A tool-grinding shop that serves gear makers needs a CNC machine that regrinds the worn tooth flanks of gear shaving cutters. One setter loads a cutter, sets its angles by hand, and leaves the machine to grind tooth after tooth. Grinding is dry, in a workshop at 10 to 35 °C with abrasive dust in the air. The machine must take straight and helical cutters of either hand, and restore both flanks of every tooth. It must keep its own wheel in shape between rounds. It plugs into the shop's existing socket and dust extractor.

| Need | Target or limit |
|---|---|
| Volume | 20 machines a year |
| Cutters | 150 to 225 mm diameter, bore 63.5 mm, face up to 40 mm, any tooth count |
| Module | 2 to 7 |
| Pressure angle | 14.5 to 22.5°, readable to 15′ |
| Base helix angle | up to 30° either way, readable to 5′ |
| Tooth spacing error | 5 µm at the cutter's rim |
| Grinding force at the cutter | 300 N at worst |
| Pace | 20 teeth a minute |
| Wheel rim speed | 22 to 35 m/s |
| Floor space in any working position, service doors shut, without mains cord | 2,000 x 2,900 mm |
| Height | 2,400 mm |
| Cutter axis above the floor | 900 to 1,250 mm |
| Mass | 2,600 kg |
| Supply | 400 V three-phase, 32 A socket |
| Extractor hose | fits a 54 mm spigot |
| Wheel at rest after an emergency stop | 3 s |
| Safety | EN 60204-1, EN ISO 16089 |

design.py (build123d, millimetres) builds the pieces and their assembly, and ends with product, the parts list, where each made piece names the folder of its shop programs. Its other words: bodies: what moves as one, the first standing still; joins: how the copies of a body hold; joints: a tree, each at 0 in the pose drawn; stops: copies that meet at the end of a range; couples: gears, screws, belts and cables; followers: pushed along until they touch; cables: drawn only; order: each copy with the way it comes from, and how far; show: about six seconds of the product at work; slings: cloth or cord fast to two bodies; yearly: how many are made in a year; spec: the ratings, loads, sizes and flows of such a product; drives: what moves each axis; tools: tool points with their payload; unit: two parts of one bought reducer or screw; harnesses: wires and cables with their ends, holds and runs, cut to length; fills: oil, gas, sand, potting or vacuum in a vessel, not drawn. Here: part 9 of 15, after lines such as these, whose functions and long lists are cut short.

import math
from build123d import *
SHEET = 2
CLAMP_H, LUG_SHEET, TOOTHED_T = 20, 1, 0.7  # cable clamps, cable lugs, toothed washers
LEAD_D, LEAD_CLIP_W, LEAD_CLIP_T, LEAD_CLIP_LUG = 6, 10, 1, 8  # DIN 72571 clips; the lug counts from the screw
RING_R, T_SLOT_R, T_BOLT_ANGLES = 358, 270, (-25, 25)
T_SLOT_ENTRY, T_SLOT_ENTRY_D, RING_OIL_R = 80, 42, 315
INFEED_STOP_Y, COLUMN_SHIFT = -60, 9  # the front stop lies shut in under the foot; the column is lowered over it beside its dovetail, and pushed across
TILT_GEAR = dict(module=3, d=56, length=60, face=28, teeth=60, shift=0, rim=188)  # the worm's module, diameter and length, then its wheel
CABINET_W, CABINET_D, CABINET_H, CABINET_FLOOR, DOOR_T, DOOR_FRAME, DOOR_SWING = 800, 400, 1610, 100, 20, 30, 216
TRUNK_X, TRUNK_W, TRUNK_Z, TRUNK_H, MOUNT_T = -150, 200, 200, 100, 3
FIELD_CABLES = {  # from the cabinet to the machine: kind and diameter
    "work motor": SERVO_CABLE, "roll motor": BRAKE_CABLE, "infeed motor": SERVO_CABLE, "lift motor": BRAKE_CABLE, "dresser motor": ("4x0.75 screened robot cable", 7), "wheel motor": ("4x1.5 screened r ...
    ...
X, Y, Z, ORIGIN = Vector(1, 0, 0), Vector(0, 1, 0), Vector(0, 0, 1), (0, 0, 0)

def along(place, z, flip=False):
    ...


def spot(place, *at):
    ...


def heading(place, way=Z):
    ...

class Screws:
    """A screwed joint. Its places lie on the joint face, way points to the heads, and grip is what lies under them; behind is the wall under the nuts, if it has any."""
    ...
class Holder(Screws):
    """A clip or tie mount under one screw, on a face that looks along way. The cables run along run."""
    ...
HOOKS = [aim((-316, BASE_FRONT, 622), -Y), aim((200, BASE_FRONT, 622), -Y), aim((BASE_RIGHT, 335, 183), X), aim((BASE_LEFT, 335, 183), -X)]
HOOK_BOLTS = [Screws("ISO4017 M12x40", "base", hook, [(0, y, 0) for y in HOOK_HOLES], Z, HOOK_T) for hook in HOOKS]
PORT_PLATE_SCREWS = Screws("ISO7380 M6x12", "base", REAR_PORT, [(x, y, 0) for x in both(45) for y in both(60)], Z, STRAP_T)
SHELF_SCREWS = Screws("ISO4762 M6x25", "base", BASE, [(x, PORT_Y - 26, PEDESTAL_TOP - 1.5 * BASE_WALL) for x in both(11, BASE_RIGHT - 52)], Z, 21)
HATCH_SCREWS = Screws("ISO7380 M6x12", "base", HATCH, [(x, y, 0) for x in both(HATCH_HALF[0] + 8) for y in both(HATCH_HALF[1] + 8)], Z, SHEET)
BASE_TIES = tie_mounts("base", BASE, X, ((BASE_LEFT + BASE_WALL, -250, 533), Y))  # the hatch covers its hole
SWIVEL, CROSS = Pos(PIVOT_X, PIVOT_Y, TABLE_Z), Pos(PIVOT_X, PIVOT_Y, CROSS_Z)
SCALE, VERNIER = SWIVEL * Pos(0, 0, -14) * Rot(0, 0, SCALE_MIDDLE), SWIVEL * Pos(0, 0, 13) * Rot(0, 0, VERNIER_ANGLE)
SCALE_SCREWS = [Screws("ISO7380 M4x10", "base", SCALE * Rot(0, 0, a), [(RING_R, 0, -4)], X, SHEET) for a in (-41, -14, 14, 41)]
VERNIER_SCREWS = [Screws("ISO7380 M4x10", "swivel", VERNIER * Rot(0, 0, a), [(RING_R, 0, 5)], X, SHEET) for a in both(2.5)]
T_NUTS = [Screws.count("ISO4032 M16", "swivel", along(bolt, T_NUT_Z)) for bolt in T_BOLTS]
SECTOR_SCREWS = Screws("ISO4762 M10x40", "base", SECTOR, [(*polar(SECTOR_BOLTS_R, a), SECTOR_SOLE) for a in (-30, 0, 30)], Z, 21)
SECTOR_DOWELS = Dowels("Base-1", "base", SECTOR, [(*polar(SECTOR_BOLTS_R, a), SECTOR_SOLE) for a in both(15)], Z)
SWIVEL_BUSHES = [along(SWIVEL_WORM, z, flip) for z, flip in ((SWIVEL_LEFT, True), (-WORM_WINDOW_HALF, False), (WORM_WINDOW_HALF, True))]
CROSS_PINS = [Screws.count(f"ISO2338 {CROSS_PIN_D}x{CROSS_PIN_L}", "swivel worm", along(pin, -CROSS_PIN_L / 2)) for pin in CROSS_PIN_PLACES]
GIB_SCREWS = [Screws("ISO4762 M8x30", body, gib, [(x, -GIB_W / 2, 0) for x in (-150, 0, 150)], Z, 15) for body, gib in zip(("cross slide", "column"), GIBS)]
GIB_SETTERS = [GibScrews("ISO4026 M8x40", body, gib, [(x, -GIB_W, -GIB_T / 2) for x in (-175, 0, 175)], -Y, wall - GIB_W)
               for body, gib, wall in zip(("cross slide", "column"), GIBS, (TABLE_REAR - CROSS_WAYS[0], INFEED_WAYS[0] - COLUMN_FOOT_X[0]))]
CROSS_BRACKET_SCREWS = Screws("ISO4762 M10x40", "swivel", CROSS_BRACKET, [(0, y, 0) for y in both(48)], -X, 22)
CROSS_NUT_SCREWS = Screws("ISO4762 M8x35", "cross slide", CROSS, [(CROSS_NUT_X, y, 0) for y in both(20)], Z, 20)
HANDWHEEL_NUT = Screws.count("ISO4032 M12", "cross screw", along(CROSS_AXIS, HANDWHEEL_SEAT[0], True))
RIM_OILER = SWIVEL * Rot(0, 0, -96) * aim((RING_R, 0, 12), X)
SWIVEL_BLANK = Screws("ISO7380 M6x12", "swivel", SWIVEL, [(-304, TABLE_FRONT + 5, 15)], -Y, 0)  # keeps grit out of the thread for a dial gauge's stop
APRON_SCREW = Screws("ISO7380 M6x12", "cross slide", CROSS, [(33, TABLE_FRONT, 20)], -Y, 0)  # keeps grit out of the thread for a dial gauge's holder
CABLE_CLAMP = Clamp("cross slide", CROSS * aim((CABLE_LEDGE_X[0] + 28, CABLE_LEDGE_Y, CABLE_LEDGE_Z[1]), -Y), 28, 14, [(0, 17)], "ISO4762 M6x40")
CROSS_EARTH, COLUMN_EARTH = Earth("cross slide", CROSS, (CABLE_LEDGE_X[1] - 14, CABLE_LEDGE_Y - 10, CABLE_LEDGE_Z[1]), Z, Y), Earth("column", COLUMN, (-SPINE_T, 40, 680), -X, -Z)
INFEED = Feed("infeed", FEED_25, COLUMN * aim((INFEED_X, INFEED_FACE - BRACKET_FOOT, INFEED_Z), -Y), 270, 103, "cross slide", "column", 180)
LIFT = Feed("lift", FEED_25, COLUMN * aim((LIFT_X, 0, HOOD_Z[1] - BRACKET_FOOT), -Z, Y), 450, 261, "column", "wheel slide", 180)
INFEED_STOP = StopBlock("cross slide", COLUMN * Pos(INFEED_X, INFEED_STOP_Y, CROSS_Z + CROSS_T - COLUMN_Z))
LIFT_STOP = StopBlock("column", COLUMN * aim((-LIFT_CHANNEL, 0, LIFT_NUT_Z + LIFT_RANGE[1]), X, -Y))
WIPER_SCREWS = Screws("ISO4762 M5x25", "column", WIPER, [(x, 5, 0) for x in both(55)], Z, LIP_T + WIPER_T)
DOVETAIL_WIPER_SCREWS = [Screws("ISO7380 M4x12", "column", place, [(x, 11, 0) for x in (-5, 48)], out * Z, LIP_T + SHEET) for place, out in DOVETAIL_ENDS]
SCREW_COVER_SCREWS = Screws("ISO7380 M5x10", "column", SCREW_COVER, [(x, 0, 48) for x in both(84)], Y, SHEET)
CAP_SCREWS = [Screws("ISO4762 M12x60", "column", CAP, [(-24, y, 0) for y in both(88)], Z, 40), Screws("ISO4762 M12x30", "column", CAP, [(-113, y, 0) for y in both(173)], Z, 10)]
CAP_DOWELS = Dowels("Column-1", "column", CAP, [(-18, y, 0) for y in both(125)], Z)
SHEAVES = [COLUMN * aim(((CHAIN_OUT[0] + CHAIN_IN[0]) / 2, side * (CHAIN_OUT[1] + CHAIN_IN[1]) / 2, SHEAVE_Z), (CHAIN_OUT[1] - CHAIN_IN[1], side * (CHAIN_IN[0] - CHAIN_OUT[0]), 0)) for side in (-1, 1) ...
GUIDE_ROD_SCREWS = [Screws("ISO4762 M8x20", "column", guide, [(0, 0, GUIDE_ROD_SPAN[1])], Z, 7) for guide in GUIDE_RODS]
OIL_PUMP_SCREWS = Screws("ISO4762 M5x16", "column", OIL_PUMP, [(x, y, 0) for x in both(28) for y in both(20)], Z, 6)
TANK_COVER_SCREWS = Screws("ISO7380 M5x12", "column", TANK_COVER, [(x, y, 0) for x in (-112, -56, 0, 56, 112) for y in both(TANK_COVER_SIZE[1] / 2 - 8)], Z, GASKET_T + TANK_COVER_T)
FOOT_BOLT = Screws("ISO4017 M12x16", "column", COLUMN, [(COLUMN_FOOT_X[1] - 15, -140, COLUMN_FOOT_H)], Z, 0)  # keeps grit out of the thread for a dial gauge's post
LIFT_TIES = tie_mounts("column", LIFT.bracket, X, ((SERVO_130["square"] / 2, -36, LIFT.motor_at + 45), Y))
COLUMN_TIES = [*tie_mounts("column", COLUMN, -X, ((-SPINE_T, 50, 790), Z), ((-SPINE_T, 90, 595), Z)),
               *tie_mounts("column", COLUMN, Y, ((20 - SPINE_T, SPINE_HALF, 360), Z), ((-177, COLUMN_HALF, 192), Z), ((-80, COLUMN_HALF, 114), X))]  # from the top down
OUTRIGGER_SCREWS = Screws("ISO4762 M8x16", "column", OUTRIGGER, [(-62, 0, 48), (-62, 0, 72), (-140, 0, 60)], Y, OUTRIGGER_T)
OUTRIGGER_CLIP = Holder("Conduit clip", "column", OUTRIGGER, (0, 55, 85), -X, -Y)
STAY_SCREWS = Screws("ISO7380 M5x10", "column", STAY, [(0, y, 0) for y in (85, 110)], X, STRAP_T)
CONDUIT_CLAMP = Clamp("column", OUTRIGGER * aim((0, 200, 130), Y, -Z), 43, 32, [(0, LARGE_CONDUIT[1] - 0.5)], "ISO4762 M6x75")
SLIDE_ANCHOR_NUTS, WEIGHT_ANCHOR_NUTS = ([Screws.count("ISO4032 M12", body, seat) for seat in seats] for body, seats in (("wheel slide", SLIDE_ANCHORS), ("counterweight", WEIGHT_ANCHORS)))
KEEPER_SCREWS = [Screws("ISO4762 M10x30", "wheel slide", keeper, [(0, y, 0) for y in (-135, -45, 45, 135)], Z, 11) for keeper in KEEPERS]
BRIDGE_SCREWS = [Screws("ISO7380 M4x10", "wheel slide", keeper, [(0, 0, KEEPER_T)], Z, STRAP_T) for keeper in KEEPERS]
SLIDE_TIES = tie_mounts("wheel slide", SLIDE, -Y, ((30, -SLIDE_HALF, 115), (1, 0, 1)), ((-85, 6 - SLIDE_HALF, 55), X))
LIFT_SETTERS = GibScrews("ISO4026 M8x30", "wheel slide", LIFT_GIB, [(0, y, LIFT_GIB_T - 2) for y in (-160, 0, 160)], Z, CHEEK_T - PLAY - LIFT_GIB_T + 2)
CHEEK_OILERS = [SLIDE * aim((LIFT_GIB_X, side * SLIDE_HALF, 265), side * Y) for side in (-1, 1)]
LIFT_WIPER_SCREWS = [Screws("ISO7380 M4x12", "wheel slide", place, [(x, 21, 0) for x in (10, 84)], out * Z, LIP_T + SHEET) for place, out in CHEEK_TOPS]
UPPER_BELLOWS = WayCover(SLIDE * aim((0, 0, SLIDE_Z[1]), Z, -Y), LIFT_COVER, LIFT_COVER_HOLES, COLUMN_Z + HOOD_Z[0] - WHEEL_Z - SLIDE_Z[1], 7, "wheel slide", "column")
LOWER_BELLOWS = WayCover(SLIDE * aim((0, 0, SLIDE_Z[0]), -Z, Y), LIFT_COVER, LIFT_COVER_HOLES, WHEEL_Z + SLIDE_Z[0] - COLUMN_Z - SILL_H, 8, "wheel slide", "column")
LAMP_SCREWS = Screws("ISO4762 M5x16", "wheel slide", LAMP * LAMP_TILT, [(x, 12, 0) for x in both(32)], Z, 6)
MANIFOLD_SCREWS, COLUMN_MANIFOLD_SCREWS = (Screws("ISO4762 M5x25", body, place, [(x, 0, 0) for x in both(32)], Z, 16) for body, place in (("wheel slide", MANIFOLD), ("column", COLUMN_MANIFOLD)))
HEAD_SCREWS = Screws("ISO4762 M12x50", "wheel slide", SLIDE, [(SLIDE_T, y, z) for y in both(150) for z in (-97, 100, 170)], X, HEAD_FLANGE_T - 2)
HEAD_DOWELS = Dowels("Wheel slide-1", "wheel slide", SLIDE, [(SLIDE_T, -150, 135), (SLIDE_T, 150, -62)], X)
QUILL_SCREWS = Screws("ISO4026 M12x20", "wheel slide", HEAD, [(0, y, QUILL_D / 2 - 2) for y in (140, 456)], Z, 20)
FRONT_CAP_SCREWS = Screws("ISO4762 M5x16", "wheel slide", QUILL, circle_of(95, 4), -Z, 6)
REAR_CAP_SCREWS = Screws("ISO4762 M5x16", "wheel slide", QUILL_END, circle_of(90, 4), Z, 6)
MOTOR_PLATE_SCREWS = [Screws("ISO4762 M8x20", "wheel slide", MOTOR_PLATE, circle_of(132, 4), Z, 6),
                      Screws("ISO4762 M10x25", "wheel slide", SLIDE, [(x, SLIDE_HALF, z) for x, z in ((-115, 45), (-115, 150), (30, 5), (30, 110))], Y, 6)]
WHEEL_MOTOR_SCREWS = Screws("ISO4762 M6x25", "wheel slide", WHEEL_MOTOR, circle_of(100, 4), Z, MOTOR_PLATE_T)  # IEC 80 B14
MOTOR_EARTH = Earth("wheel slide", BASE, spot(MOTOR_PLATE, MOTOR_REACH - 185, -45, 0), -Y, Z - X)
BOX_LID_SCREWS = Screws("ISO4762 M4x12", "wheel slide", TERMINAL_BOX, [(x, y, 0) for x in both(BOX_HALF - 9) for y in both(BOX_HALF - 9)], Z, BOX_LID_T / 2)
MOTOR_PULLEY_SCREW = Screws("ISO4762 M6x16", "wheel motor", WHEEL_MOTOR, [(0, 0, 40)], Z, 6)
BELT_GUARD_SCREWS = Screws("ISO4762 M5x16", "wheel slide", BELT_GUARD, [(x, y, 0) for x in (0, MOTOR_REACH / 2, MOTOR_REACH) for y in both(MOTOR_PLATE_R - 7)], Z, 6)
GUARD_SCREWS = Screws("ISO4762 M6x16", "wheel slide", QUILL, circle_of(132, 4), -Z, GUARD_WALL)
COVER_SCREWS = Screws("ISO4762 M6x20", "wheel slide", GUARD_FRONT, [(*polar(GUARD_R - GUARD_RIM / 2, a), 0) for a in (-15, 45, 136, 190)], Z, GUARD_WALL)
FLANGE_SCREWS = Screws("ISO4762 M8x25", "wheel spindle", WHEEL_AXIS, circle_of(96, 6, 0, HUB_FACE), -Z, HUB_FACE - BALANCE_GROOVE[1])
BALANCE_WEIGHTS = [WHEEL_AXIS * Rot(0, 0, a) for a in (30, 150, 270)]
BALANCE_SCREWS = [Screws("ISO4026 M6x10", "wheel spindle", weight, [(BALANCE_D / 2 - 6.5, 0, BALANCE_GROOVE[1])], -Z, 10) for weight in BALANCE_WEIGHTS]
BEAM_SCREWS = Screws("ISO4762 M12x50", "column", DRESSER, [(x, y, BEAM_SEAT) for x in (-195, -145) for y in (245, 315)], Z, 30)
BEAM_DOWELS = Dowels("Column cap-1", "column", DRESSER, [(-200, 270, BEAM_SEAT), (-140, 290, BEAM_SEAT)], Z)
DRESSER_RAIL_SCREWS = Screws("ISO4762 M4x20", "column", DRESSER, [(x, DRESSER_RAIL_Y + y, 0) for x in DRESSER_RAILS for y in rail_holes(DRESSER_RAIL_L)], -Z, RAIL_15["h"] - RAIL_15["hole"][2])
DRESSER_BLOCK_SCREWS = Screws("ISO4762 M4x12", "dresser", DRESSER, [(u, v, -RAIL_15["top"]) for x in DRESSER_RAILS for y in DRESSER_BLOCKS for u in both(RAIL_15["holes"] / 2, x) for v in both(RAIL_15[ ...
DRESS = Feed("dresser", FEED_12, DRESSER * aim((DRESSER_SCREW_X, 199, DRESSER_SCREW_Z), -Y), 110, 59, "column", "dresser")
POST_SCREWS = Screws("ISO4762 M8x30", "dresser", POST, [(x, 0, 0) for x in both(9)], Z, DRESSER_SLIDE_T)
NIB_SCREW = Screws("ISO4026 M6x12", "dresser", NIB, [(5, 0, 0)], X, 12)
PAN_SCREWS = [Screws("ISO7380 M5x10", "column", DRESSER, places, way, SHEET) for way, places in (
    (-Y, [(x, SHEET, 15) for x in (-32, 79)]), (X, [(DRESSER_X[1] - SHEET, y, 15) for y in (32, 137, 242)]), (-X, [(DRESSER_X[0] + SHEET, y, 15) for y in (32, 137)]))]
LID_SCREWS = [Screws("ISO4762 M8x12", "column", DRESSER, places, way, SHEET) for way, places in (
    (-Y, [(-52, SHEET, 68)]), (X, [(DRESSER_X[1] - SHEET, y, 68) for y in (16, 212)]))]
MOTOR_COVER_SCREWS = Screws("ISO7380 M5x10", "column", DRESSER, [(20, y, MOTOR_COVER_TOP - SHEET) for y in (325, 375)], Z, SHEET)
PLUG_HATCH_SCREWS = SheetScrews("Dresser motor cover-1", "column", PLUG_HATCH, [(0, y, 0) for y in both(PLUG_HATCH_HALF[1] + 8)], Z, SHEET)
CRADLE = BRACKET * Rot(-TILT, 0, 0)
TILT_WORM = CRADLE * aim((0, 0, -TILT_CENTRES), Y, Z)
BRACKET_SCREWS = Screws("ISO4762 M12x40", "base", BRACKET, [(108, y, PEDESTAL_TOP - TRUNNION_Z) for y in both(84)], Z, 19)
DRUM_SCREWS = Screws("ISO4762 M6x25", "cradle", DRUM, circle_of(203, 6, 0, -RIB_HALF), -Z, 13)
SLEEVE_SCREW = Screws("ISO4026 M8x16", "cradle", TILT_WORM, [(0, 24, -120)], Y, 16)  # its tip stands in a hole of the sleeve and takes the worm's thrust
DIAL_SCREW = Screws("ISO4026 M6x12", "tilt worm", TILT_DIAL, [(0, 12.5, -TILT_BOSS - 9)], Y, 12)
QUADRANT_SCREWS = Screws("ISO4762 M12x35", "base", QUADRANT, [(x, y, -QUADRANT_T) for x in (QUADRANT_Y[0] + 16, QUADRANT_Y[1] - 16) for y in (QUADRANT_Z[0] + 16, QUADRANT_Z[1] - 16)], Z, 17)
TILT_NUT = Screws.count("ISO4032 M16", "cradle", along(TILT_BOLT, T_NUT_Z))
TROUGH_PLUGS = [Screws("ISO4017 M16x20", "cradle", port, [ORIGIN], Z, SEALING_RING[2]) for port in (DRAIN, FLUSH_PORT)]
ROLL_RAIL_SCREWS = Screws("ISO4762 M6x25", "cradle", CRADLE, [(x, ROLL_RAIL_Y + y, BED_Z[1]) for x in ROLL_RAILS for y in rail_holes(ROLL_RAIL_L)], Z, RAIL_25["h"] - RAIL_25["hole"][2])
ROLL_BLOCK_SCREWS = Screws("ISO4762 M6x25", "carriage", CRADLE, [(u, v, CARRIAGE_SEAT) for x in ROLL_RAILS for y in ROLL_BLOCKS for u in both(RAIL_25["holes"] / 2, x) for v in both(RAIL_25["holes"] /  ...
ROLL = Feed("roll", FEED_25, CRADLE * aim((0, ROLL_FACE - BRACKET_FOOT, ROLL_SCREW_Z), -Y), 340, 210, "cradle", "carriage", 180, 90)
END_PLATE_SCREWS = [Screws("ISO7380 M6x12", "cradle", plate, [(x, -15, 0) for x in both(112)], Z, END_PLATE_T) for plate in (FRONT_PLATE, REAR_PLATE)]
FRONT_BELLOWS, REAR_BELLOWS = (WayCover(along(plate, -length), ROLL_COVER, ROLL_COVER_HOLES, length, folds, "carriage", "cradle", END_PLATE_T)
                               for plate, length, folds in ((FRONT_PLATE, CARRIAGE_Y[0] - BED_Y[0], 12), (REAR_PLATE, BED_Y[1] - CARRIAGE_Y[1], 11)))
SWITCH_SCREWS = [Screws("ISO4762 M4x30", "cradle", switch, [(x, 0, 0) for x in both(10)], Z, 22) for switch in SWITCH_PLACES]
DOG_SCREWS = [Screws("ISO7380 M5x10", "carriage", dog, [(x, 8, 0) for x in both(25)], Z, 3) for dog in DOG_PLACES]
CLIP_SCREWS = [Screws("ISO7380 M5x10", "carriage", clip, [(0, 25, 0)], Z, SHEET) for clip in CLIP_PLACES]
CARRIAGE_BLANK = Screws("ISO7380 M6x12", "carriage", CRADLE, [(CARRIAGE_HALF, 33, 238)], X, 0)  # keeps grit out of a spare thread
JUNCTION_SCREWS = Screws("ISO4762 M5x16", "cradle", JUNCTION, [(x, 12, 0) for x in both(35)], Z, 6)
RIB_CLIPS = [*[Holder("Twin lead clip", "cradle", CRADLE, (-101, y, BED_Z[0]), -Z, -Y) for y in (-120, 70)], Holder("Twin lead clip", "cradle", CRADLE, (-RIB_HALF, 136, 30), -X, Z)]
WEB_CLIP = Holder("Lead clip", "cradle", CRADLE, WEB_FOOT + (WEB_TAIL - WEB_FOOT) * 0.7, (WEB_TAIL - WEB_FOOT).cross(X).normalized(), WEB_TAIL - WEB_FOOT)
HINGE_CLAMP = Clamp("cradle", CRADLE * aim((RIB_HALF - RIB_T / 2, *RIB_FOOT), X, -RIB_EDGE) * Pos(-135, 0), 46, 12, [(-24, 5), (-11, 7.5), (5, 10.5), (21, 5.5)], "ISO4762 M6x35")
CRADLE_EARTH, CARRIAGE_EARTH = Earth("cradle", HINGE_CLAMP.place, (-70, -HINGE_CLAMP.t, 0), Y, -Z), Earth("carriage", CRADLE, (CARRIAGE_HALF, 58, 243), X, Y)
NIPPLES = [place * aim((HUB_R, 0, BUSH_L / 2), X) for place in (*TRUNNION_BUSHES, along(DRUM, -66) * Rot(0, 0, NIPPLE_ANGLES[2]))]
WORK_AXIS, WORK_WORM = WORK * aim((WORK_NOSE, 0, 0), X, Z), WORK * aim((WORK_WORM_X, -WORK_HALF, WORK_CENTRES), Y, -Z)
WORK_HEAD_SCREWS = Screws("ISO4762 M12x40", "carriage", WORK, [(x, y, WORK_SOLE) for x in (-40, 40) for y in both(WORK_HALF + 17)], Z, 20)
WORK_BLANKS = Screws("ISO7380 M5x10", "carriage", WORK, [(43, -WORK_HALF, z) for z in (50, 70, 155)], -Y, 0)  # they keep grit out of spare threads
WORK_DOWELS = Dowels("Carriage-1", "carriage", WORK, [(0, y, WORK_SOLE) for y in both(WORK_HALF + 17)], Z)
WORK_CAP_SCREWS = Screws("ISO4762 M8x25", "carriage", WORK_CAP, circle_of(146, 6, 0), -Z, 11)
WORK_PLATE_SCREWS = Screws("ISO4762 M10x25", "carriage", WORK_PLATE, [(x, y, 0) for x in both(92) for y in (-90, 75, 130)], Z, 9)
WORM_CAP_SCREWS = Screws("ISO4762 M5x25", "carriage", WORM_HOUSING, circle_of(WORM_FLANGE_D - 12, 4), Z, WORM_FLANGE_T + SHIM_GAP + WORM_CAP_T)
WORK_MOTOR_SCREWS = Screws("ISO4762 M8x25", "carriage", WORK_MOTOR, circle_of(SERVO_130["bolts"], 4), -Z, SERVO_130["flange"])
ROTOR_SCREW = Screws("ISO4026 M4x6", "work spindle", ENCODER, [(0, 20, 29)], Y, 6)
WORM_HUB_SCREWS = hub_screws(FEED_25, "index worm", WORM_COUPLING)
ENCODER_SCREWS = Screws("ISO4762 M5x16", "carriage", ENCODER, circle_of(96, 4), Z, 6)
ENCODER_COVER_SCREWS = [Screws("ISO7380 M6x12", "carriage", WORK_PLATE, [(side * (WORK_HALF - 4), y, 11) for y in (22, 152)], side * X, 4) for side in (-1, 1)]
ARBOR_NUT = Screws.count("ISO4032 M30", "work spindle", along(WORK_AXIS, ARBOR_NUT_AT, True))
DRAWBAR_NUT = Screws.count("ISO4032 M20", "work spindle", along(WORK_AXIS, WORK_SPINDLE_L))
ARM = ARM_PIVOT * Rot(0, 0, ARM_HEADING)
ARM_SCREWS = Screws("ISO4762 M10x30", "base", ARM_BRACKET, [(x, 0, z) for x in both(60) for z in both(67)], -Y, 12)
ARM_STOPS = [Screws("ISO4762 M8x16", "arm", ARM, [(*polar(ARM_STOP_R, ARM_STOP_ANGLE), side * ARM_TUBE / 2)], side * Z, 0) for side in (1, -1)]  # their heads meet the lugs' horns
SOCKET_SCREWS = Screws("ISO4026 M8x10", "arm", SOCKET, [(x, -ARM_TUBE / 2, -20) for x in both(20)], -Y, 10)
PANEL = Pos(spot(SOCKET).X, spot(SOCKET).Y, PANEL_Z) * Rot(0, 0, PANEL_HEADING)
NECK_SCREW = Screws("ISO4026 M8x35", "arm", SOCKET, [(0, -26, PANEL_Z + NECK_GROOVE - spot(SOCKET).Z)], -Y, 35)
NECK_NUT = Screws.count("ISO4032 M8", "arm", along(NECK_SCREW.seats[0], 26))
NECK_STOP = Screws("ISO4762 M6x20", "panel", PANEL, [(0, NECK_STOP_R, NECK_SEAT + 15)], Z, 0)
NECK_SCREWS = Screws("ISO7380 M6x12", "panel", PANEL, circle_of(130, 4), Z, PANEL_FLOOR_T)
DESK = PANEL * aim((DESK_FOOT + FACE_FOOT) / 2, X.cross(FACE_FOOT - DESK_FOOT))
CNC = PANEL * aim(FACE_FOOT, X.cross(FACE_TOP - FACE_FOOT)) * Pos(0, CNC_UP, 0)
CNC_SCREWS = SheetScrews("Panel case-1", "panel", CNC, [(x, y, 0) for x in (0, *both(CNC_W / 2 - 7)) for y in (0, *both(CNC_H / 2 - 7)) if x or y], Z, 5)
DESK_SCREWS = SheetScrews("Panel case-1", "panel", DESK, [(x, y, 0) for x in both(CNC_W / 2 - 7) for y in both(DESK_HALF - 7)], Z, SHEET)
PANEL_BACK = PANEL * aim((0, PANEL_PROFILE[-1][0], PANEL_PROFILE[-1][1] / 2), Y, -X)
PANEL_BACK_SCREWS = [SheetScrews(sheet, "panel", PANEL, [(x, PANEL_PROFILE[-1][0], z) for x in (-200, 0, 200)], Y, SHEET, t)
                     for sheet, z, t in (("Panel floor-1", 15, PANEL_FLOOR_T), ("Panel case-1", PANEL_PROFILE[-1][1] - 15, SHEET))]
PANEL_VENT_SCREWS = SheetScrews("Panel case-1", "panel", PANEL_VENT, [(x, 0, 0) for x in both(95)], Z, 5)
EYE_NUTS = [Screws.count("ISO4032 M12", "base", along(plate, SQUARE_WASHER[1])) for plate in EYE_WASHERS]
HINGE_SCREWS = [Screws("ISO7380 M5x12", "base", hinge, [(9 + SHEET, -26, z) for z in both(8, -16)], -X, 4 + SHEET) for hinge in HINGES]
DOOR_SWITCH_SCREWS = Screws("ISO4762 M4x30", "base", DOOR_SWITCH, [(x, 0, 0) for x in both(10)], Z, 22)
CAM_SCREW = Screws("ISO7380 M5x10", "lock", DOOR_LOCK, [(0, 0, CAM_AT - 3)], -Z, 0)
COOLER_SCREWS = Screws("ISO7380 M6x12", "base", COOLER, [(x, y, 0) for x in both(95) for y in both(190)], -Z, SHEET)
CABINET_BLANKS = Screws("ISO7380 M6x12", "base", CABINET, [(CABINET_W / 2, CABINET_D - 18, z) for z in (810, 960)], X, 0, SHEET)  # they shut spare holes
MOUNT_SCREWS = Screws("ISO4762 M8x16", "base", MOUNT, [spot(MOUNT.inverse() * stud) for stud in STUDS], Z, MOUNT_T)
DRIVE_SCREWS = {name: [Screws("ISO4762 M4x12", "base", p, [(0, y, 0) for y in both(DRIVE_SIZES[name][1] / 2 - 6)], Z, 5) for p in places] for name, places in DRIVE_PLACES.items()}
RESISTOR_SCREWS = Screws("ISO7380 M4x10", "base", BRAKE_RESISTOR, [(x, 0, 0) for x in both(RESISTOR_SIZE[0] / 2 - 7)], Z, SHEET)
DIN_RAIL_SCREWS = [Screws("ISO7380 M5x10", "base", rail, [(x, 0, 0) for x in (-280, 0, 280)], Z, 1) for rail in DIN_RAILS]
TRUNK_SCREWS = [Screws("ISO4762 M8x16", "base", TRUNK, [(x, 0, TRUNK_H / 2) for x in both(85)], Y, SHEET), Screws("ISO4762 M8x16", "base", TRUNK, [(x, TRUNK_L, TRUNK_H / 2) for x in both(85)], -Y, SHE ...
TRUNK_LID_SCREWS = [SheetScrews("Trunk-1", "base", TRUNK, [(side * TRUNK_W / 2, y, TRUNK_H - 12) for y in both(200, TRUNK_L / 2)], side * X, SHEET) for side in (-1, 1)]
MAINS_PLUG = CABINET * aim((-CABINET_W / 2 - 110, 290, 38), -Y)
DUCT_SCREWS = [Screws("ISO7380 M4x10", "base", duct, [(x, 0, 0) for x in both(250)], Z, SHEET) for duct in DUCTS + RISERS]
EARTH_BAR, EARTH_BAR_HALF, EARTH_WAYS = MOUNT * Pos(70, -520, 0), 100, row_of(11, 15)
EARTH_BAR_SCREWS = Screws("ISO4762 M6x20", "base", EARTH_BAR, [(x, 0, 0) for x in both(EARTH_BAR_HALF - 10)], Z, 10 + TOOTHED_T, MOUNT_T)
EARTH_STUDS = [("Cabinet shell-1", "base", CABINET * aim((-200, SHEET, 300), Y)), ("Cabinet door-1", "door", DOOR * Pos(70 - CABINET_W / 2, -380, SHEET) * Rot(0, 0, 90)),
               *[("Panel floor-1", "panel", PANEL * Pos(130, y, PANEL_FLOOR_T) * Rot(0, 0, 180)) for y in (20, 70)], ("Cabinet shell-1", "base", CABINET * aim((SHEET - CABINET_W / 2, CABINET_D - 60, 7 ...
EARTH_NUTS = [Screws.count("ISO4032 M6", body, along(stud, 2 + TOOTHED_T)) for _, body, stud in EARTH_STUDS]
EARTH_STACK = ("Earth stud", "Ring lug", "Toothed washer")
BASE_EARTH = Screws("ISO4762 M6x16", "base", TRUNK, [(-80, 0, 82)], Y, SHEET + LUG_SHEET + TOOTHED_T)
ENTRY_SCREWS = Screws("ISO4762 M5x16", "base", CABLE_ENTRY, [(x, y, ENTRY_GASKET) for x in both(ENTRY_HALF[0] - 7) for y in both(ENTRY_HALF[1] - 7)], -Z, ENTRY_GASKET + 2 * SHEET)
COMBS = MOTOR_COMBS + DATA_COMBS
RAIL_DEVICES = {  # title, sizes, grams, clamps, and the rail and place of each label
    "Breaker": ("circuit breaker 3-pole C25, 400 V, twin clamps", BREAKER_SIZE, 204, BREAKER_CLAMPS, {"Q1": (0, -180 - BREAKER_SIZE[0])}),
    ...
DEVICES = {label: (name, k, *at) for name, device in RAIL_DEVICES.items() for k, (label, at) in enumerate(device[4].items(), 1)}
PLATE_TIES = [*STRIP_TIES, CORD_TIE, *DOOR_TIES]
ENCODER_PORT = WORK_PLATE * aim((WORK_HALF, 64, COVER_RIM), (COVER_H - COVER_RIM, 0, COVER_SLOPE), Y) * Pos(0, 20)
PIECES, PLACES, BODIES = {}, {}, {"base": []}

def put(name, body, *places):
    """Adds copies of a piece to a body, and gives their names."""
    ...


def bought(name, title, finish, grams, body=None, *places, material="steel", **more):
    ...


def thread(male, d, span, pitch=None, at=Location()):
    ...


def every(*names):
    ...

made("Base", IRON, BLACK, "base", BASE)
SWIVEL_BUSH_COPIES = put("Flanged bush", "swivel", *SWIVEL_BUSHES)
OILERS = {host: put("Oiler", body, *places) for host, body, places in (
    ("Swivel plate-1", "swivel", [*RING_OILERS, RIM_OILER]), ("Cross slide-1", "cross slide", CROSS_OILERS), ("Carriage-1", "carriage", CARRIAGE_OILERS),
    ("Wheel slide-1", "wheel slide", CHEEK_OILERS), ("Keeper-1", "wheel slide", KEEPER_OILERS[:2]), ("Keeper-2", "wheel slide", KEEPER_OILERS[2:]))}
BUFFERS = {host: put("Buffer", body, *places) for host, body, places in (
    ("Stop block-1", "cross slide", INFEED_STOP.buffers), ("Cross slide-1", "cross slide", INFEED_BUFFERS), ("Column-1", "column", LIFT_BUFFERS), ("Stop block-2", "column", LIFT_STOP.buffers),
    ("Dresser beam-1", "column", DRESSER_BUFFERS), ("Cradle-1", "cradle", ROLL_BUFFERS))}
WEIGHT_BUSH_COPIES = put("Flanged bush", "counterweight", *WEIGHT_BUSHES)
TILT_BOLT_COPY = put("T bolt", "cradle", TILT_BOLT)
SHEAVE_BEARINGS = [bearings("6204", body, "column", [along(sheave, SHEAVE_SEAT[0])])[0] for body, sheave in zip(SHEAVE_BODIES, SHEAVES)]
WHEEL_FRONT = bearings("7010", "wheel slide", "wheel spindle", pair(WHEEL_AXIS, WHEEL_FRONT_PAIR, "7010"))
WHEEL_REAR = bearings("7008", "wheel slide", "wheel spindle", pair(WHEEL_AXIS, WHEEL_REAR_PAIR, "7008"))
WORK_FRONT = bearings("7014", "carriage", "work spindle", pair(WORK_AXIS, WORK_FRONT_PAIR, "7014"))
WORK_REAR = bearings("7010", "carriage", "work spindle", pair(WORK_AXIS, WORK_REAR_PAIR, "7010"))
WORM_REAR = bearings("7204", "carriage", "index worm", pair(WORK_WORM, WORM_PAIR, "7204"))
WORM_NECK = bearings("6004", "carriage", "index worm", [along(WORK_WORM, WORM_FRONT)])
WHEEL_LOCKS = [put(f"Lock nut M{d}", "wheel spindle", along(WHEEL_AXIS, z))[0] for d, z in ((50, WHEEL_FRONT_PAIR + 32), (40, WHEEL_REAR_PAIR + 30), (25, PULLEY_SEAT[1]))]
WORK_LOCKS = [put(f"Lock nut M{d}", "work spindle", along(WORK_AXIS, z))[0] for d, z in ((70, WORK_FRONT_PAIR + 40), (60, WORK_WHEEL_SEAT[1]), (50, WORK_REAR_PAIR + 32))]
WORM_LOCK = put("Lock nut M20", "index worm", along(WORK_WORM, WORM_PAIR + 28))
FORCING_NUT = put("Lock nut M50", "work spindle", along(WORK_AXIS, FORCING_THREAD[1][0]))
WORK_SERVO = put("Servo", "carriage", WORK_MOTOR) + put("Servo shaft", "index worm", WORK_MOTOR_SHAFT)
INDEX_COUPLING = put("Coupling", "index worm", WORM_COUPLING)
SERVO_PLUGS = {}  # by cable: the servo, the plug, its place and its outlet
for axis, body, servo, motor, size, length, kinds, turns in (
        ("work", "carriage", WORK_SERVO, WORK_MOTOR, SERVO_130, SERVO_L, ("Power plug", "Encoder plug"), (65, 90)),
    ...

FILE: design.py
for holder in Holder.fitted:
    holder.copy = put(holder.kind, holder.body, holder.place)[0]
bought("Earth bar", f"earth terminal bar, {len(EARTH_WAYS)} ways", "brass", 160, "base", EARTH_BAR, material="brass")
bought("Earth stud", "earth weld stud M6 x 12, coppered", "copper", 3, threads=[thread(True, 6, (1, 13))])
bought("Ring lug", "ring cable lug M6, 6 mm2", "tin", 2, material="copper")
bought("Toothed washer", "toothed lock washer DIN 6798 A6", "zinc steel", 0.4)
for _, body, stud in EARTH_STUDS:
    for z, name in enumerate(EARTH_STACK):
        put(name, body, along(stud, z))
BASE_LUG = put("Ring lug", "base", along(BASE_EARTH.seats[0], SHEET) * Rot(0, 0, 65))[0]
BASE_WASHER, *BAR_WASHERS = put("Toothed washer", "base", *[along(seat, screws.grip - TOOTHED_T) for screws in (BASE_EARTH, EARTH_BAR_SCREWS) for seat in screws.seats])
BONDS = {earth: put("Ring lug", earth.body, earth.lug) + put("Toothed washer", earth.body, along(earth.lug, LUG_SHEET))
         for earth in (MOTOR_EARTH, COLUMN_EARTH, CROSS_EARTH, CRADLE_EARTH, CARRIAGE_EARTH)}
bought("Mains plug", "CEE mains plug 32 A 400 V, five poles", "#c0281e plastic", 270, "base", MAINS_PLUG, material="plastic")

for size, places in Screws.placed.items():
    PIECES[Screws.name(size)], PLACES[Screws.name(size)] = {"bought": size, "finish": "blackened steel"}, places
for body, names in Screws.on_body.items():
    BODIES[body] += names


# ---------------------------------------------------------------- Order of assembly

def step(what, way=None, travel=0, *screws, **more):
    """One step, and the screws that follow it. A piece's name stands for all of its copies."""
    names = what if isinstance(what, list) else every(what) if what in PLACES else [what]
    return [{"put": names, **({"from": way, "travel": travel} if way else {}), **more}] + [s for joint in screws for s in joint.steps()]


def aside(name, *steps):
    return [{"group": name, "steps": sum(steps, [])}]


def each(rows, way, travel):
    return sum((step(row, way, travel) for row in rows), [])


def coupling_steps(feed, travel):
    return aside(f"{feed.joint} coupling", step(feed.names["coupling"], None, 0, feed.hub_screws)) + step(f"@{feed.joint} coupling", -heading(feed.place), travel)


def feed_steps(feed):
    names, back = feed.names, -heading(feed.place)
    return (step(names["bracket"], back, 30, feed.bracket_screws)
            + aside(feed.rotor, step(names["screw"]), step(names["support"], back, 100), step(names["lock"], back, 45))
            + step(f"@{feed.rotor}", back, feed.length - feed.motor_at, feed.support_screws)
            + coupling_steps(feed, 100) + step(names["servo"], back, 60, feed.motor_screws) + step(names["cover"], heading(feed.cover), 10, feed.cover_screws))


def bellows_steps(name, bellows):
    return step(name, heading(bellows.place, Y), 90, bellows.lug_screws, bellows.end_screws)


def nut_steps(feed):
    return step(feed.names["nut"], -heading(feed.place), 160, feed.nut_screws)


def bond_steps(earth):
    return each(BONDS[earth], earth.way, 10) + earth.steps()


def holder_steps(*holders):
    return sum((step(holder.copy, path=[holder.way * 15, *WAYS_OUT.get(holder, ())]) + holder.steps(*WAYS_OUT.get(holder, ())) for holder in holders), [])


def clamp_steps(clamp, upper, plate):
    """Closes a clamp over its cables."""
    return step(upper, clamp.screws.way, 30) + step(plate, clamp.screws.way, 10, clamp.screws)


def comb_steps(host, *onward):
    return sum((step(name, path=[heading(place) * 40, *onward]) for name, (other, place) in zip(every("Tie comb"), COMBS) if other == host), [])


def stop_steps(k, stop):
    name = f"Stop block-{k}"
    return aside(f"stop {k}", step(name), step(BUFFERS[name], heading(stop.buffers[0]), 10)) + step(f"@stop {k}", stop.way, 30, stop)


def stud_steps(k, onward):
    return step(f"Earth stud-{k}", path=[heading(EARTH_STUDS[k - 1][2]) * 35, onward])


def lug_steps(k, onward):
    return sum((step(name, path=[heading(EARTH_STUDS[k - 1][2]) * 35, onward]) for name in (f"Ring lug-{k}", f"Toothed washer-{k}", EARTH_NUTS[k - 1])), [])


DOWNHILL, SQUARE = heading(CRADLE, Y), heading(CRADLE)
WAYS_OUT = {OUTRIGGER_CLIP: [Y * 90], RIB_CLIPS[1]: [DOWNHILL * 600], RIB_CLIPS[2]: [Z * -100], WEB_CLIP: [Z * -70, X * 200]}  # of clips that lie behind other pieces
ANCHOR_STEPS = [aside(f"anchor {k}", step(f"Chain anchor-{k}"), step(nut, -Z, 35)) + step(f"@anchor {k}", Z, 25) for k, nut in enumerate(SLIDE_ANCHOR_NUTS + WEIGHT_ANCHOR_NUTS, 1)]
BASE_ORDER = [
    step("Levelling wedge"), step("Base", Z, 50),
    *[step(name, heading(hook), 20, bolts) for name, hook, bolts in zip(every("Hook"), HOOKS, HOOK_BOLTS)],
    step("Port grommet", X, 30), step("Port shelf", -Z, 440, SHELF_SCREWS), holder_steps(*BASE_TIES), step("Swivel scale", heading(SCALE, X), 110, *SCALE_SCREWS), step("Pivot", Z, 60),
    *[step(name, Z, 40, turn={"at": spot(SWIVEL), "axis": Z, "angle": T_SLOT_ENTRY - a}) for name, a in zip(every("T bolt"), T_BOLT_ANGLES)],
    SECTOR_DOWELS.steps(), step("Swivel sector", Z, 25, SECTOR_SCREWS),
    aside("swivel plate", step("Swivel plate"), *[step(name, path=[heading(place) * 18, Z * 40]) for name, place in zip(SWIVEL_BUSH_COPIES, SWIVEL_BUSHES)]),
    step("@swivel plate", Z, 50), step(T_NUTS + OILERS["Swivel plate-1"][:-1], Z, 25), step(OILERS["Swivel plate-1"][-1], heading(RIM_OILER), 12),
    step("Vernier", heading(VERNIER, X), 10, *VERNIER_SCREWS, SWIVEL_BLANK),
    step("Swivel worm", path=[Y * 6, Z * 45]), aside("swivel shaft", step("Swivel shaft"), step("Swivel dial", -X, 30), step(CROSS_PINS[1], Z, 30)), step("@swivel shaft", -X, 640), step(CROSS_PINS[0], Z, 40),
    aside("cross feed", step("Cross bracket"), step("Flanged bush-1", -X, 20), step("Flanged bush-2", X, 20), step("Cross screw", X, 160), step("Cross nut", X, 160),
          step("Cross dial", -X, 70), step("Handwheel key", Z, 10), step("Handwheel", -X, 55), step(HANDWHEEL_NUT, -X, 20)),
    step("@cross feed", -X, 260, CROSS_BRACKET_SCREWS), step("Cross slide", X, 1020, CROSS_NUT_SCREWS), step("Gib-1", -X, 600, GIB_SCREWS[0], GIB_SETTERS[0]),
    step(OILERS["Cross slide-1"], Z, 12, APRON_SCREW), step(BUFFERS["Cross slide-1"], -Y, 10), stop_steps(1, INFEED_STOP)]
COLUMN_ORDER = [
    aside("column", step("Column", None, 0, CAP_DOWELS), nut_steps(INFEED), step("Way plug", -Z, 12, FOOT_BOLT),
          step(every("Gauge ring")[:2], -X, 10), step(every("Oil gauge", "Gauge tube"), -X, 10), step(every("Gauge ring")[2:], -X, 10), step("Banjo bolt", -X, 25),
          step("Tank gasket", -X, 10), step("Tank cover", -X, 10, TANK_COVER_SCREWS), step(BUFFERS["Column-1"], X, 20), stop_steps(2, LIFT_STOP),
          step("Oil pump", Z, 175, OIL_PUMP_SCREWS), step("Breather-1", Z, 15), step("Oil plug-1", Y, 32)),
    step("@column", path=[X * COLUMN_SHIFT, Z * 120]), step("Gib-2", -Y, 800, GIB_SCREWS[1], GIB_SETTERS[1]), step("Wiper lip", -Y, 20), step("Way wiper", -Y, 20, WIPER_SCREWS),
    *[step(f"Dovetail wiper-{k}", screws.way, 10) + step(f"Wiper plate-{k}", screws.way, 10, screws) for k, screws in enumerate(DOVETAIL_WIPER_SCREWS, 1)],
    step("Cable clamp-1", Z, 10), step("Outrigger", Y, 20, OUTRIGGER_SCREWS), step("Conduit stay", X, 10, STAY_SCREWS), step("Conduit clamp-1", -X, 10),
    feed_steps(INFEED), step("Screw cover", Z, 110, SCREW_COVER_SCREWS), step(every("Oil elbow")[3:], Y, 10), step("Oil manifold-2", Y, 10, COLUMN_MANIFOLD_SCREWS),
    aside("counterweight", step("Counterweight"), step(WEIGHT_BUSH_COPIES, Z, 25), *ANCHOR_STEPS[2:]), step("@counterweight", Z, 600),
    aside("wheel slide", step("Wheel slide", None, 0, HEAD_DOWELS), nut_steps(LIFT), *ANCHOR_STEPS[:2], step(every("Oil elbow")[:3], X, 10), step("Lift gib", -Y, 15, LIFT_SETTERS),
          *[step(name, heading(place), 12) for name, place in zip(OILERS["Wheel slide-1"], CHEEK_OILERS)]),
    step("@wheel slide", X, 150),
    *[step(name, -X, 20, screws) for name, screws in zip(every("Keeper"), KEEPER_SCREWS)], step(OILERS["Keeper-1"] + OILERS["Keeper-2"], -X, 12), holder_steps(*COLUMN_TIES, *SLIDE_TIES), step("Lead bridge", -X, 60, *BRIDGE_SCREWS),
    step("Lift wiper", Z, 30), step("Lift wiper plate", Z, 30, *LIFT_WIPER_SCREWS),
    aside("column cap", step("Column cap"), step("Guide rod", -Z, 10, *GUIDE_ROD_SCREWS)), step("@column cap", Z, 330, *CAP_SCREWS),
    bellows_steps("Lower bellows", LOWER_BELLOWS), bellows_steps("Upper bellows", UPPER_BELLOWS),
    *[aside(f"sheave {k}", step(f"Sheave-{k}"), step(rings, -heading(sheave), 25), step(f"Sheave circlip-{k}", -heading(sheave), 10), step(f"Sheave spacer-{k}", heading(sheave), 10))
      + step(f"@sheave {k}", path=[heading(sheave) * -1.6, Z * 160]) + step(f"Sheave pin-{k}", -heading(sheave), 60) for k, (sheave, rings) in enumerate(zip(SHEAVES, SHEAVE_BEARINGS), 1)],
    feed_steps(LIFT), holder_steps(*LIFT_TIES)]
WHEEL_ORDER = [
    step("Wheel head", X, 20, HEAD_SCREWS), step("Oil manifold-1", X, 10, MANIFOLD_SCREWS),
    aside("cartridge", step("Wheel spindle"), each(WHEEL_FRONT, Y, 560), step(WHEEL_LOCKS[0], Y, 530), step("Quill", Y, 560), each(WHEEL_REAR, Y, 130), step(WHEEL_LOCKS[1], Y, 100),
          step("Quill shim", -Y, 110), step("Quill front cap", -Y, 110, FRONT_CAP_SCREWS), step("Quill rear cap", Y, 80, REAR_CAP_SCREWS)),
    step("@cartridge", -Y, 560, QUILL_SCREWS),
    step("Motor plate", Y, 80, *MOTOR_PLATE_SCREWS), step(every("Wheel motor", "Wheel motor shaft"), -Y, 45, WHEEL_MOTOR_SCREWS), step("Screen gland", X, 15),
    step("Pulley key", -Z, 10), step("Wheel pulley", Y, 55), step(WHEEL_LOCKS[2], Y, 30), step("Motor pulley", Y, 45), step("Pulley washer", Y, 10, MOTOR_PULLEY_SCREW),
    step("Belt", in_place="wound"), step("Belt guard", Y, 60, BELT_GUARD_SCREWS),  # the endless belt is laid on with the motor slid in, and tensioned by sliding it out
    aside("wheel guard", step("Wheel guard"), step("Guard switch", Y, 60), step("Sensor nut", Y, 25)), step("@wheel guard", -Y, 140, GUARD_SCREWS),
    aside("wheel", step("Wheel hub"), step("Grinding wheel", -Y, 50), step("Wheel flange", -Y, 30, FLANGE_SCREWS),
          *[step(name, None, 0, screw, path=[heading(place, X) * -5, Y * -20]) for name, place, screw in zip(every("Balance weight"), BALANCE_WEIGHTS, BALANCE_SCREWS)]),
    step("@wheel", -Y, 85), step("Wheel nut", -Y, 30), step("Guard cover", -Y, 30, COVER_SCREWS), step(every("Lamp", "Lamp lens"), -Y, 10, LAMP_SCREWS)]
DRESSER_ORDER = [
    aside("dresser", step("Dresser beam"), step(BUFFERS["Dresser beam-1"], -Z, 20), step("Dresser rail", -Z, 30, DRESSER_RAIL_SCREWS), step("Dresser block", -Y, 160),
          aside("dresser slide", step("Dresser slide"), nut_steps(DRESS), step("Dresser post", -Z, 10, POST_SCREWS)), step("@dresser slide", -Z, 40, DRESSER_BLOCK_SCREWS),
          step(DRESS.names["support"], path=[Y * 20, X * 80]), DRESS.support_screws.steps(), step(DRESS.names["screw"], -Y, 260),
          step(DRESS.names["lock"], path=[Y * 26, X * 80]), coupling_steps(DRESS, 70), step(DRESS.names["servo"], Y, 35, DRESS.motor_screws),
          step("Dresser pan", -Z, 320, *PAN_SCREWS), step("Post shield", -Z, 170), step("Diamond", -Y, 45, NIB_SCREW), step("Dresser lid", Z, 55, *LID_SCREWS)),
    BEAM_DOWELS.steps(), step("@dresser", Z, 120, BEAM_SCREWS),
    aside("motor cover", step("Dresser motor cover"), PLUG_HATCH_SCREWS.clinch(), step("Gland-1", -Z, 15), step("Gland nut-1", Z, 12)), step("@motor cover", Y, 100, MOTOR_COVER_SCREWS)]
WORM_LEAD = math.pi * TILT_GEAR["module"]
CRADLE_ORDER = [
    aside("quadrant", step("Tilt quadrant"), step(TILT_BOLT_COPY, -X, 70)), step("@quadrant", X, 20, QUADRANT_SCREWS),
    aside("cradle", step("Cradle"), step("Trunnion bush-2", X, 35),
          aside("trunnion", step("Trunnion"), step("Trunnion key-2", Z, 15), step("Tilt wheel", X, 160)), step("@trunnion", -X, 260),
          aside("drum", step("Tilt drum"), step("Trunnion bush-1", -X, 35)), step("@drum", -X, 170, DRUM_SCREWS), step("Trunnion key-1", Z, 15),
          step("Tilt worm", -DOWNHILL, 220, lead=WORM_LEAD, at=spot(TILT_WORM)), step("Worm sleeve", -DOWNHILL, 130, SLEEVE_SCREW), step("Tilt dial", -DOWNHILL, 20), step(DIAL_SCREW.copies, DIAL_SCREW.way, 30),
          step(BUFFERS["Cradle-1"], SQUARE, 50), *[step(ring, plug.way, 10, plug) for ring, plug in zip(every("Sealing ring"), TROUGH_PLUGS)],
          step("Junction box", -X, 10, JUNCTION_SCREWS),
          *[step(name, heading(place), 10) for name, place in zip(every("Grease nipple"), NIPPLES)],
          step("Hinge clamp-1", HINGE_CLAMP.screws.way, 10)),
    step("@cradle", X, 340), step("Trunnion bracket", X, 50), BRACKET_SCREWS.steps(Z * 40, X * 60), step("Trunnion cap", X, 12), step(TILT_NUT, X, 25),
    step("Roll rail", SQUARE, 45, ROLL_RAIL_SCREWS), step("Roll block", -DOWNHILL, 700), step("Port ring", SQUARE, 10),
    aside("carriage", step("Carriage", None, 0, WORK_DOWELS), step(OILERS["Carriage-1"], SQUARE, 12), nut_steps(ROLL)), step("@carriage", SQUARE, 100, ROLL_BLOCK_SCREWS), feed_steps(ROLL),
    step("Front end plate", -DOWNHILL, 110, END_PLATE_SCREWS[0]), step("Rear end plate", SQUARE, 80, END_PLATE_SCREWS[1]), bellows_steps("Front bellows", FRONT_BELLOWS), bellows_steps("Rear bellows", REAR_BELLOWS),
    step(every("Limit switch", "Switch plunger"), X, 30, *SWITCH_SCREWS), step("Dog", X, 30, *DOG_SCREWS, CARRIAGE_BLANK)]

WORK_ORDER = [
    aside("work head", step("Work head", None, 0, WORK_BLANKS), step(["Oil plug-2", "Sight glass-1", "Housing ring-1"], DOWNHILL, 15), step("Plate ring", X, 10), step("Front seal", X, 215), step("Worm seal", DOWNHILL, 175),
          aside("work spindle", step("Work spindle"), each(WORK_FRONT, X, 370), step(WORK_LOCKS[0], X, 330)),
          step("@work spindle", -X, 370), step("Work shim", -X, 125), step("Work cap", -X, 125, WORK_CAP_SCREWS),
          step("Wheel key", path=[heading(WORK_AXIS, Y) * 15, X * 215]), step("Index wheel", X, 220), step(WORK_LOCKS[1], X, 170),
          aside("work plate", step("Work plate"), step("Rear seal", -X, 15)), step("@work plate", X, 110, WORK_PLATE_SCREWS),
          each(WORK_REAR, X, 90), step(WORK_LOCKS[2], X, 55), step(every("Encoder", "Encoder rotor"), X, 40, ENCODER_SCREWS, ROTOR_SCREW),
          aside("index worm", step("Index worm"), each(WORM_NECK, -DOWNHILL, 55), step("Worm key", heading(WORK_WORM, Y), 10), step("Sprung worm", DOWNHILL, 125), each(every("Disc spring"), DOWNHILL, 70),
                step("Worm collar", DOWNHILL, 60), step("Worm housing", DOWNHILL, 50), each(WORM_REAR, DOWNHILL, 50), step(WORM_LOCK, DOWNHILL, 20)),
          step("@index worm", DOWNHILL, 200, lead=WORM_LEAD, at=spot(WORK_WORM)), step("Worm shim", DOWNHILL, 10),  # the lock nut is run up loosely on the bench, and tightened once the worm is in mesh
          aside("worm cap", step("Worm cap"), step("Cap ring", in_place="opened")), step("@worm cap", DOWNHILL, 20, WORM_CAP_SCREWS),  # the O-ring is stretched over the spigot
          aside("work servo", step(WORK_SERVO), aside("index coupling", step(INDEX_COUPLING, None, 0, WORM_HUB_SCREWS)), step("@index coupling", DOWNHILL, 40)),
          step("@work servo", -DOWNHILL, 85, WORK_MOTOR_SCREWS), step(["Oil plug-3", "Breather-2"], SQUARE, 35)),
    step("@work head", SQUARE, 20, WORK_HEAD_SCREWS), aside("arbor", step("Arbor"), step(FORCING_NUT, X, 150)), step("@arbor", -X, 135),
    step("Drawbar", X, 390), step(DRAWBAR_NUT, X, 25),
    step("Cutter key", -DOWNHILL, 10), step("Shaving cutter", -X, 115), step("Arbor washer", -X, 95), step(ARBOR_NUT, -X, 50)]
PANEL_ORDER = [
    aside("arm bracket", step("Arm bracket"), step("Arm lug", -Y, 10)), step("@arm bracket", -Y, 20, ARM_SCREWS),
    aside("arm", step("Knuckle"), step("Arm reach", heading(ARM, X), 10), step("Arm slope", heading(ARM, X), 60), step("Arm riser", Z, 40), step("Wave washer", -Z, 5)),
    step("@arm", -Y, 70), step("Arm pin", Z, 105, *ARM_STOPS), step("Arm boot", in_place="threaded"), step("Socket", Z, 45, SOCKET_SCREWS),
    aside("panel", step("Panel case"), *[screws.clinch() for screws in (CNC_SCREWS, DESK_SCREWS, PANEL_BACK_SCREWS[1], PANEL_VENT_SCREWS)], aside("panel floor", step("Panel floor"), PANEL_BACK_SCREWS[0].clinch()),
          step("@panel floor", -Z, 10), step("Panel side-1", -heading(PANEL, X), 10), step("Panel side-2", heading(PANEL, X), 10), *[stud_steps(k, heading(PANEL_BACK) * 120) for k in (3, 4)],
          aside("neck", step("Neck", None, 0, NECK_STOP), step("Neck ring", in_place="opened")), step("@neck", -Z, 10), NECK_SCREWS.steps(Z * 30, heading(PANEL_BACK) * 200),  # the O-ring is stretched over the neck
          step("Mains gland-2", path=[Z * 40, heading(PANEL_BACK) * 200]), step("Desk plate", heading(DESK), 10, DESK_SCREWS),
          step(every("Push button", "Stop button"), heading(DESK), 25), step("Contact block", path=[heading(DESK) * -16, heading(PANEL_BACK) * 320]),
          step(every("CNC case", "CNC screen", "CNC keys", "CNC dial", "CNC knob", "Start key", "Hold key"), heading(CNC), 75, CNC_SCREWS),
          step("Panel vent", Z, 10, PANEL_VENT_SCREWS), lug_steps(4, heading(PANEL_BACK) * 120)),
    step("@panel", Z, 50, NECK_SCREW), step(NECK_NUT, NECK_SCREW.way, 12)]
CABINET_ORDER = [
    aside("trunk", step("Trunk"), *[screws.clinch() for screws in TRUNK_LID_SCREWS], step("Trunk bridge", Z, 100)),
    step("@trunk", Y, 10), TRUNK_SCREWS[0].steps(Z * 70), step("Base grommet", path=[Y * 40, Z * 100]),
    aside("cabinet", step("Cabinet shell"), step("Cabinet floor", -Z, 110), step("Floor blank", Z, 10), step("Cabinet foot", -Z, 10), aside("roof", step("Cabinet roof"), step("Switch bracket", -Z, 30)), step("@roof", Z, 80),
          *[comb_steps(host, Y * CABINET_D) for host in every("Cabinet shell", "Cabinet floor", "Cabinet roof")], step("Stud", Y, 400), step("Hinge plate", path=[X * 40, Y * 50]), step("Eye bolt", Z, 25),
          *[step(name, path=[Z * -40, X * 80 * side, Y * CABINET_D]) for name, side in zip(every("Square washer") + EYE_NUTS, 2 * (-1, 1))],
          step(every("Cooler", "Cooler gasket"), X, 10), COOLER_SCREWS.steps(X * -40, Y * CABINET_D), step(CABINET_BLANKS.copies, X, 15), step(CABINET_BLANKS.nuts, path=[X * -50, Y * 60]),
          step("Mains gland-1", -X, 15), step("Gland nut-2", path=[X * 50, Y * CABINET_D]),
          aside("mounting plate", step("Mounting plate"), *[step(name, Y, 10, *screws) for name, screws in DRIVE_SCREWS.items()], step("Brake resistor", Y, 10, RESISTOR_SCREWS),
                step("DIN rail", Y, 10, *DIN_RAIL_SCREWS), each(every(*RAIL_DEVICES), Y, 10), holder_steps(*PLATE_TIES),
                step(every("Duct", "Riser duct"), Y, 10, *DUCT_SCREWS), step("Earth bar", Y, 10), step(BAR_WASHERS, Y, 10, EARTH_BAR_SCREWS)),
          step("@mounting plate", Y, CABINET_D), step(MOUNT_SCREWS.copies, Y, CABINET_D), step("Main switch knob", X, 20), step("Main switch", path=[X * -40, Y * CABINET_D]), *[stud_steps(k, Y * CABINET_D) + lug_steps(k, Y * CABINET_D) for k in (1, 5)],
          step(every("Door switch", "Door plunger"), Y, 100), DOOR_SWITCH_SCREWS.steps(X * -10, Y * 60), step("Duct lid", path=[Y * 15, X * -25, Y * CABINET_D])),
    step("@cabinet", Y, 20), TRUNK_SCREWS[1].steps(Z * 70), step(TRUNK_SCREWS[1].nuts, Y, CABINET_D),
    aside("port plate", step("Port plate"), step("Port fitting", Y, 15), step("Fitting nut", -Y, 12)), step("@port plate", Y, 20, PORT_PLATE_SCREWS)]
WIRING_ORDER = [  # the machine's harnesses are drawn in; then plugs, lugs, clips and covers go on
    *[step(plug, heading(place), 20) for _, plug, place, _ in SERVO_PLUGS.values()], *[bond_steps(earth) for earth in BONDS],
    step(BASE_LUG, path=[Y * 25, Z * 100]), step(BASE_WASHER, path=[Y * 25, Z * 100]), BASE_EARTH.steps(Z * 100), lug_steps(3, heading(PANEL_BACK) * 120),
    step("Encoder cover", X, 75, *ENCODER_COVER_SCREWS), step("Encoder grommet", heading(ENCODER_PORT), 12),
    holder_steps(*[holder for holder in Holder.fitted if holder.kind != "Tie mount"]), step("Cable clip", X, 30, *CLIP_SCREWS),
    clamp_steps(CABLE_CLAMP, "Cable clamp-2", "Clamp plate"), clamp_steps(HINGE_CLAMP, "Hinge clamp-2", "Hinge clamp plate"), clamp_steps(CONDUIT_CLAMP, "Conduit clamp-2", "Conduit clamp plate"),
    step("Terminal lid", -Z, 10), BOX_LID_SCREWS.steps(Z * -10, X * -150), step("Plug hatch", Z, 10, PLUG_HATCH_SCREWS), step("Base hatch", -X, 10, HATCH_SCREWS), step("Panel back", heading(PANEL_BACK), 10, *PANEL_BACK_SCREWS),
    step(every("Entry frame", "Entry insert"), Y, CABINET_D), ENTRY_SCREWS.steps(Z * 100), step("Trunk lid", None, 0, *TRUNK_LID_SCREWS, path=[Z * 25, X * (TRUNK_W + 20)]),
    aside("door", step("Cabinet door"), step(every("Hinge pin", "Hinge cap"), -X, 10), stud_steps(2, Y * -10), lug_steps(2, Y * -10), step("Door seal", -Y, 25), step(every("Lock housing", "Lock plug"), Y, 30), step("Lock ring", -Y, 30), step("Lock cam", -Y, 10, CAM_SCREW)),
    step("@door", None, 0, *HINGE_SCREWS, path=[X * -20, Y * 40]), step("Mains plug", Z, 10)]
ORDER = sum(BASE_ORDER + COLUMN_ORDER + WHEEL_ORDER + DRESSER_ORDER + CRADLE_ORDER + WORK_ORDER + PANEL_ORDER + CABINET_ORDER + WIRING_ORDER, [])


# ---------------------------------------------------------------- Wiring

STAND_OUT = {"ferrule": 5, "pluggable": 10, "ring": 11, "RJ45": 22, "M8": 30, "D-sub": 34, "M12": 40}  # from a socket's mouth to where the wire is free
ANGLED_M12 = (24, 7.5)  # out of the socket, and sideways
MAINS_CORD, PATCH_CABLE, OIL_HOSE, SWITCH_LEAD, DOOR_LEAD = ("4x6 rubber cable H07RN-F", 14), ("Cat6 screened patch cable", 6), ("grey PA hose 4x2.5", 4), ("2x0.75 cable", LEAD_D), ("4x0.5 cable", LEAD_D)
ENCODER_CORES = [("5V", "4", "8", "brown 0.25 mm2", 0.2), ("0V", "2", "5", "green 0.25 mm2", 0.2), ("5V sense", "12", "2", "blue", 0.01), ("0V sense", "10", "1", "white", 0.01),
                 ("data+", "5", "3", "grey", 0.02), ("data-", "13", "4", "pink", 0.02), ("clock+", "8", "7", "violet", 0.02), ("clock-", "15", "6", "yellow", 0.02)]  # EnDat 2.2, pair by pair: D-sub pin, round plug's pin
AXIS_DRIVES = {"infeed": ("Servo drive", 1, 5), "lift": ("Servo drive", 2, 5), "roll": ("Servo drive", 3, 5), "work": ("Servo drive", 4, 5), "dresser": ("Dresser drive", 1, 1.5), "wheel": ("Inverter", 1, 2.5)}  # with their amps
BRAKE_AMPS, DRIVE_LOGIC_AMPS = 0.8, 0.4
HARNESSES = []


def device_copy(label):
    return "{}-{}".format(*DEVICES[label])


def bundle_r(*names):
    return (0.6 if len(names) > 1 else 0.5) * math.hypot(*(FIELD_CABLES[name][1] for name in names))
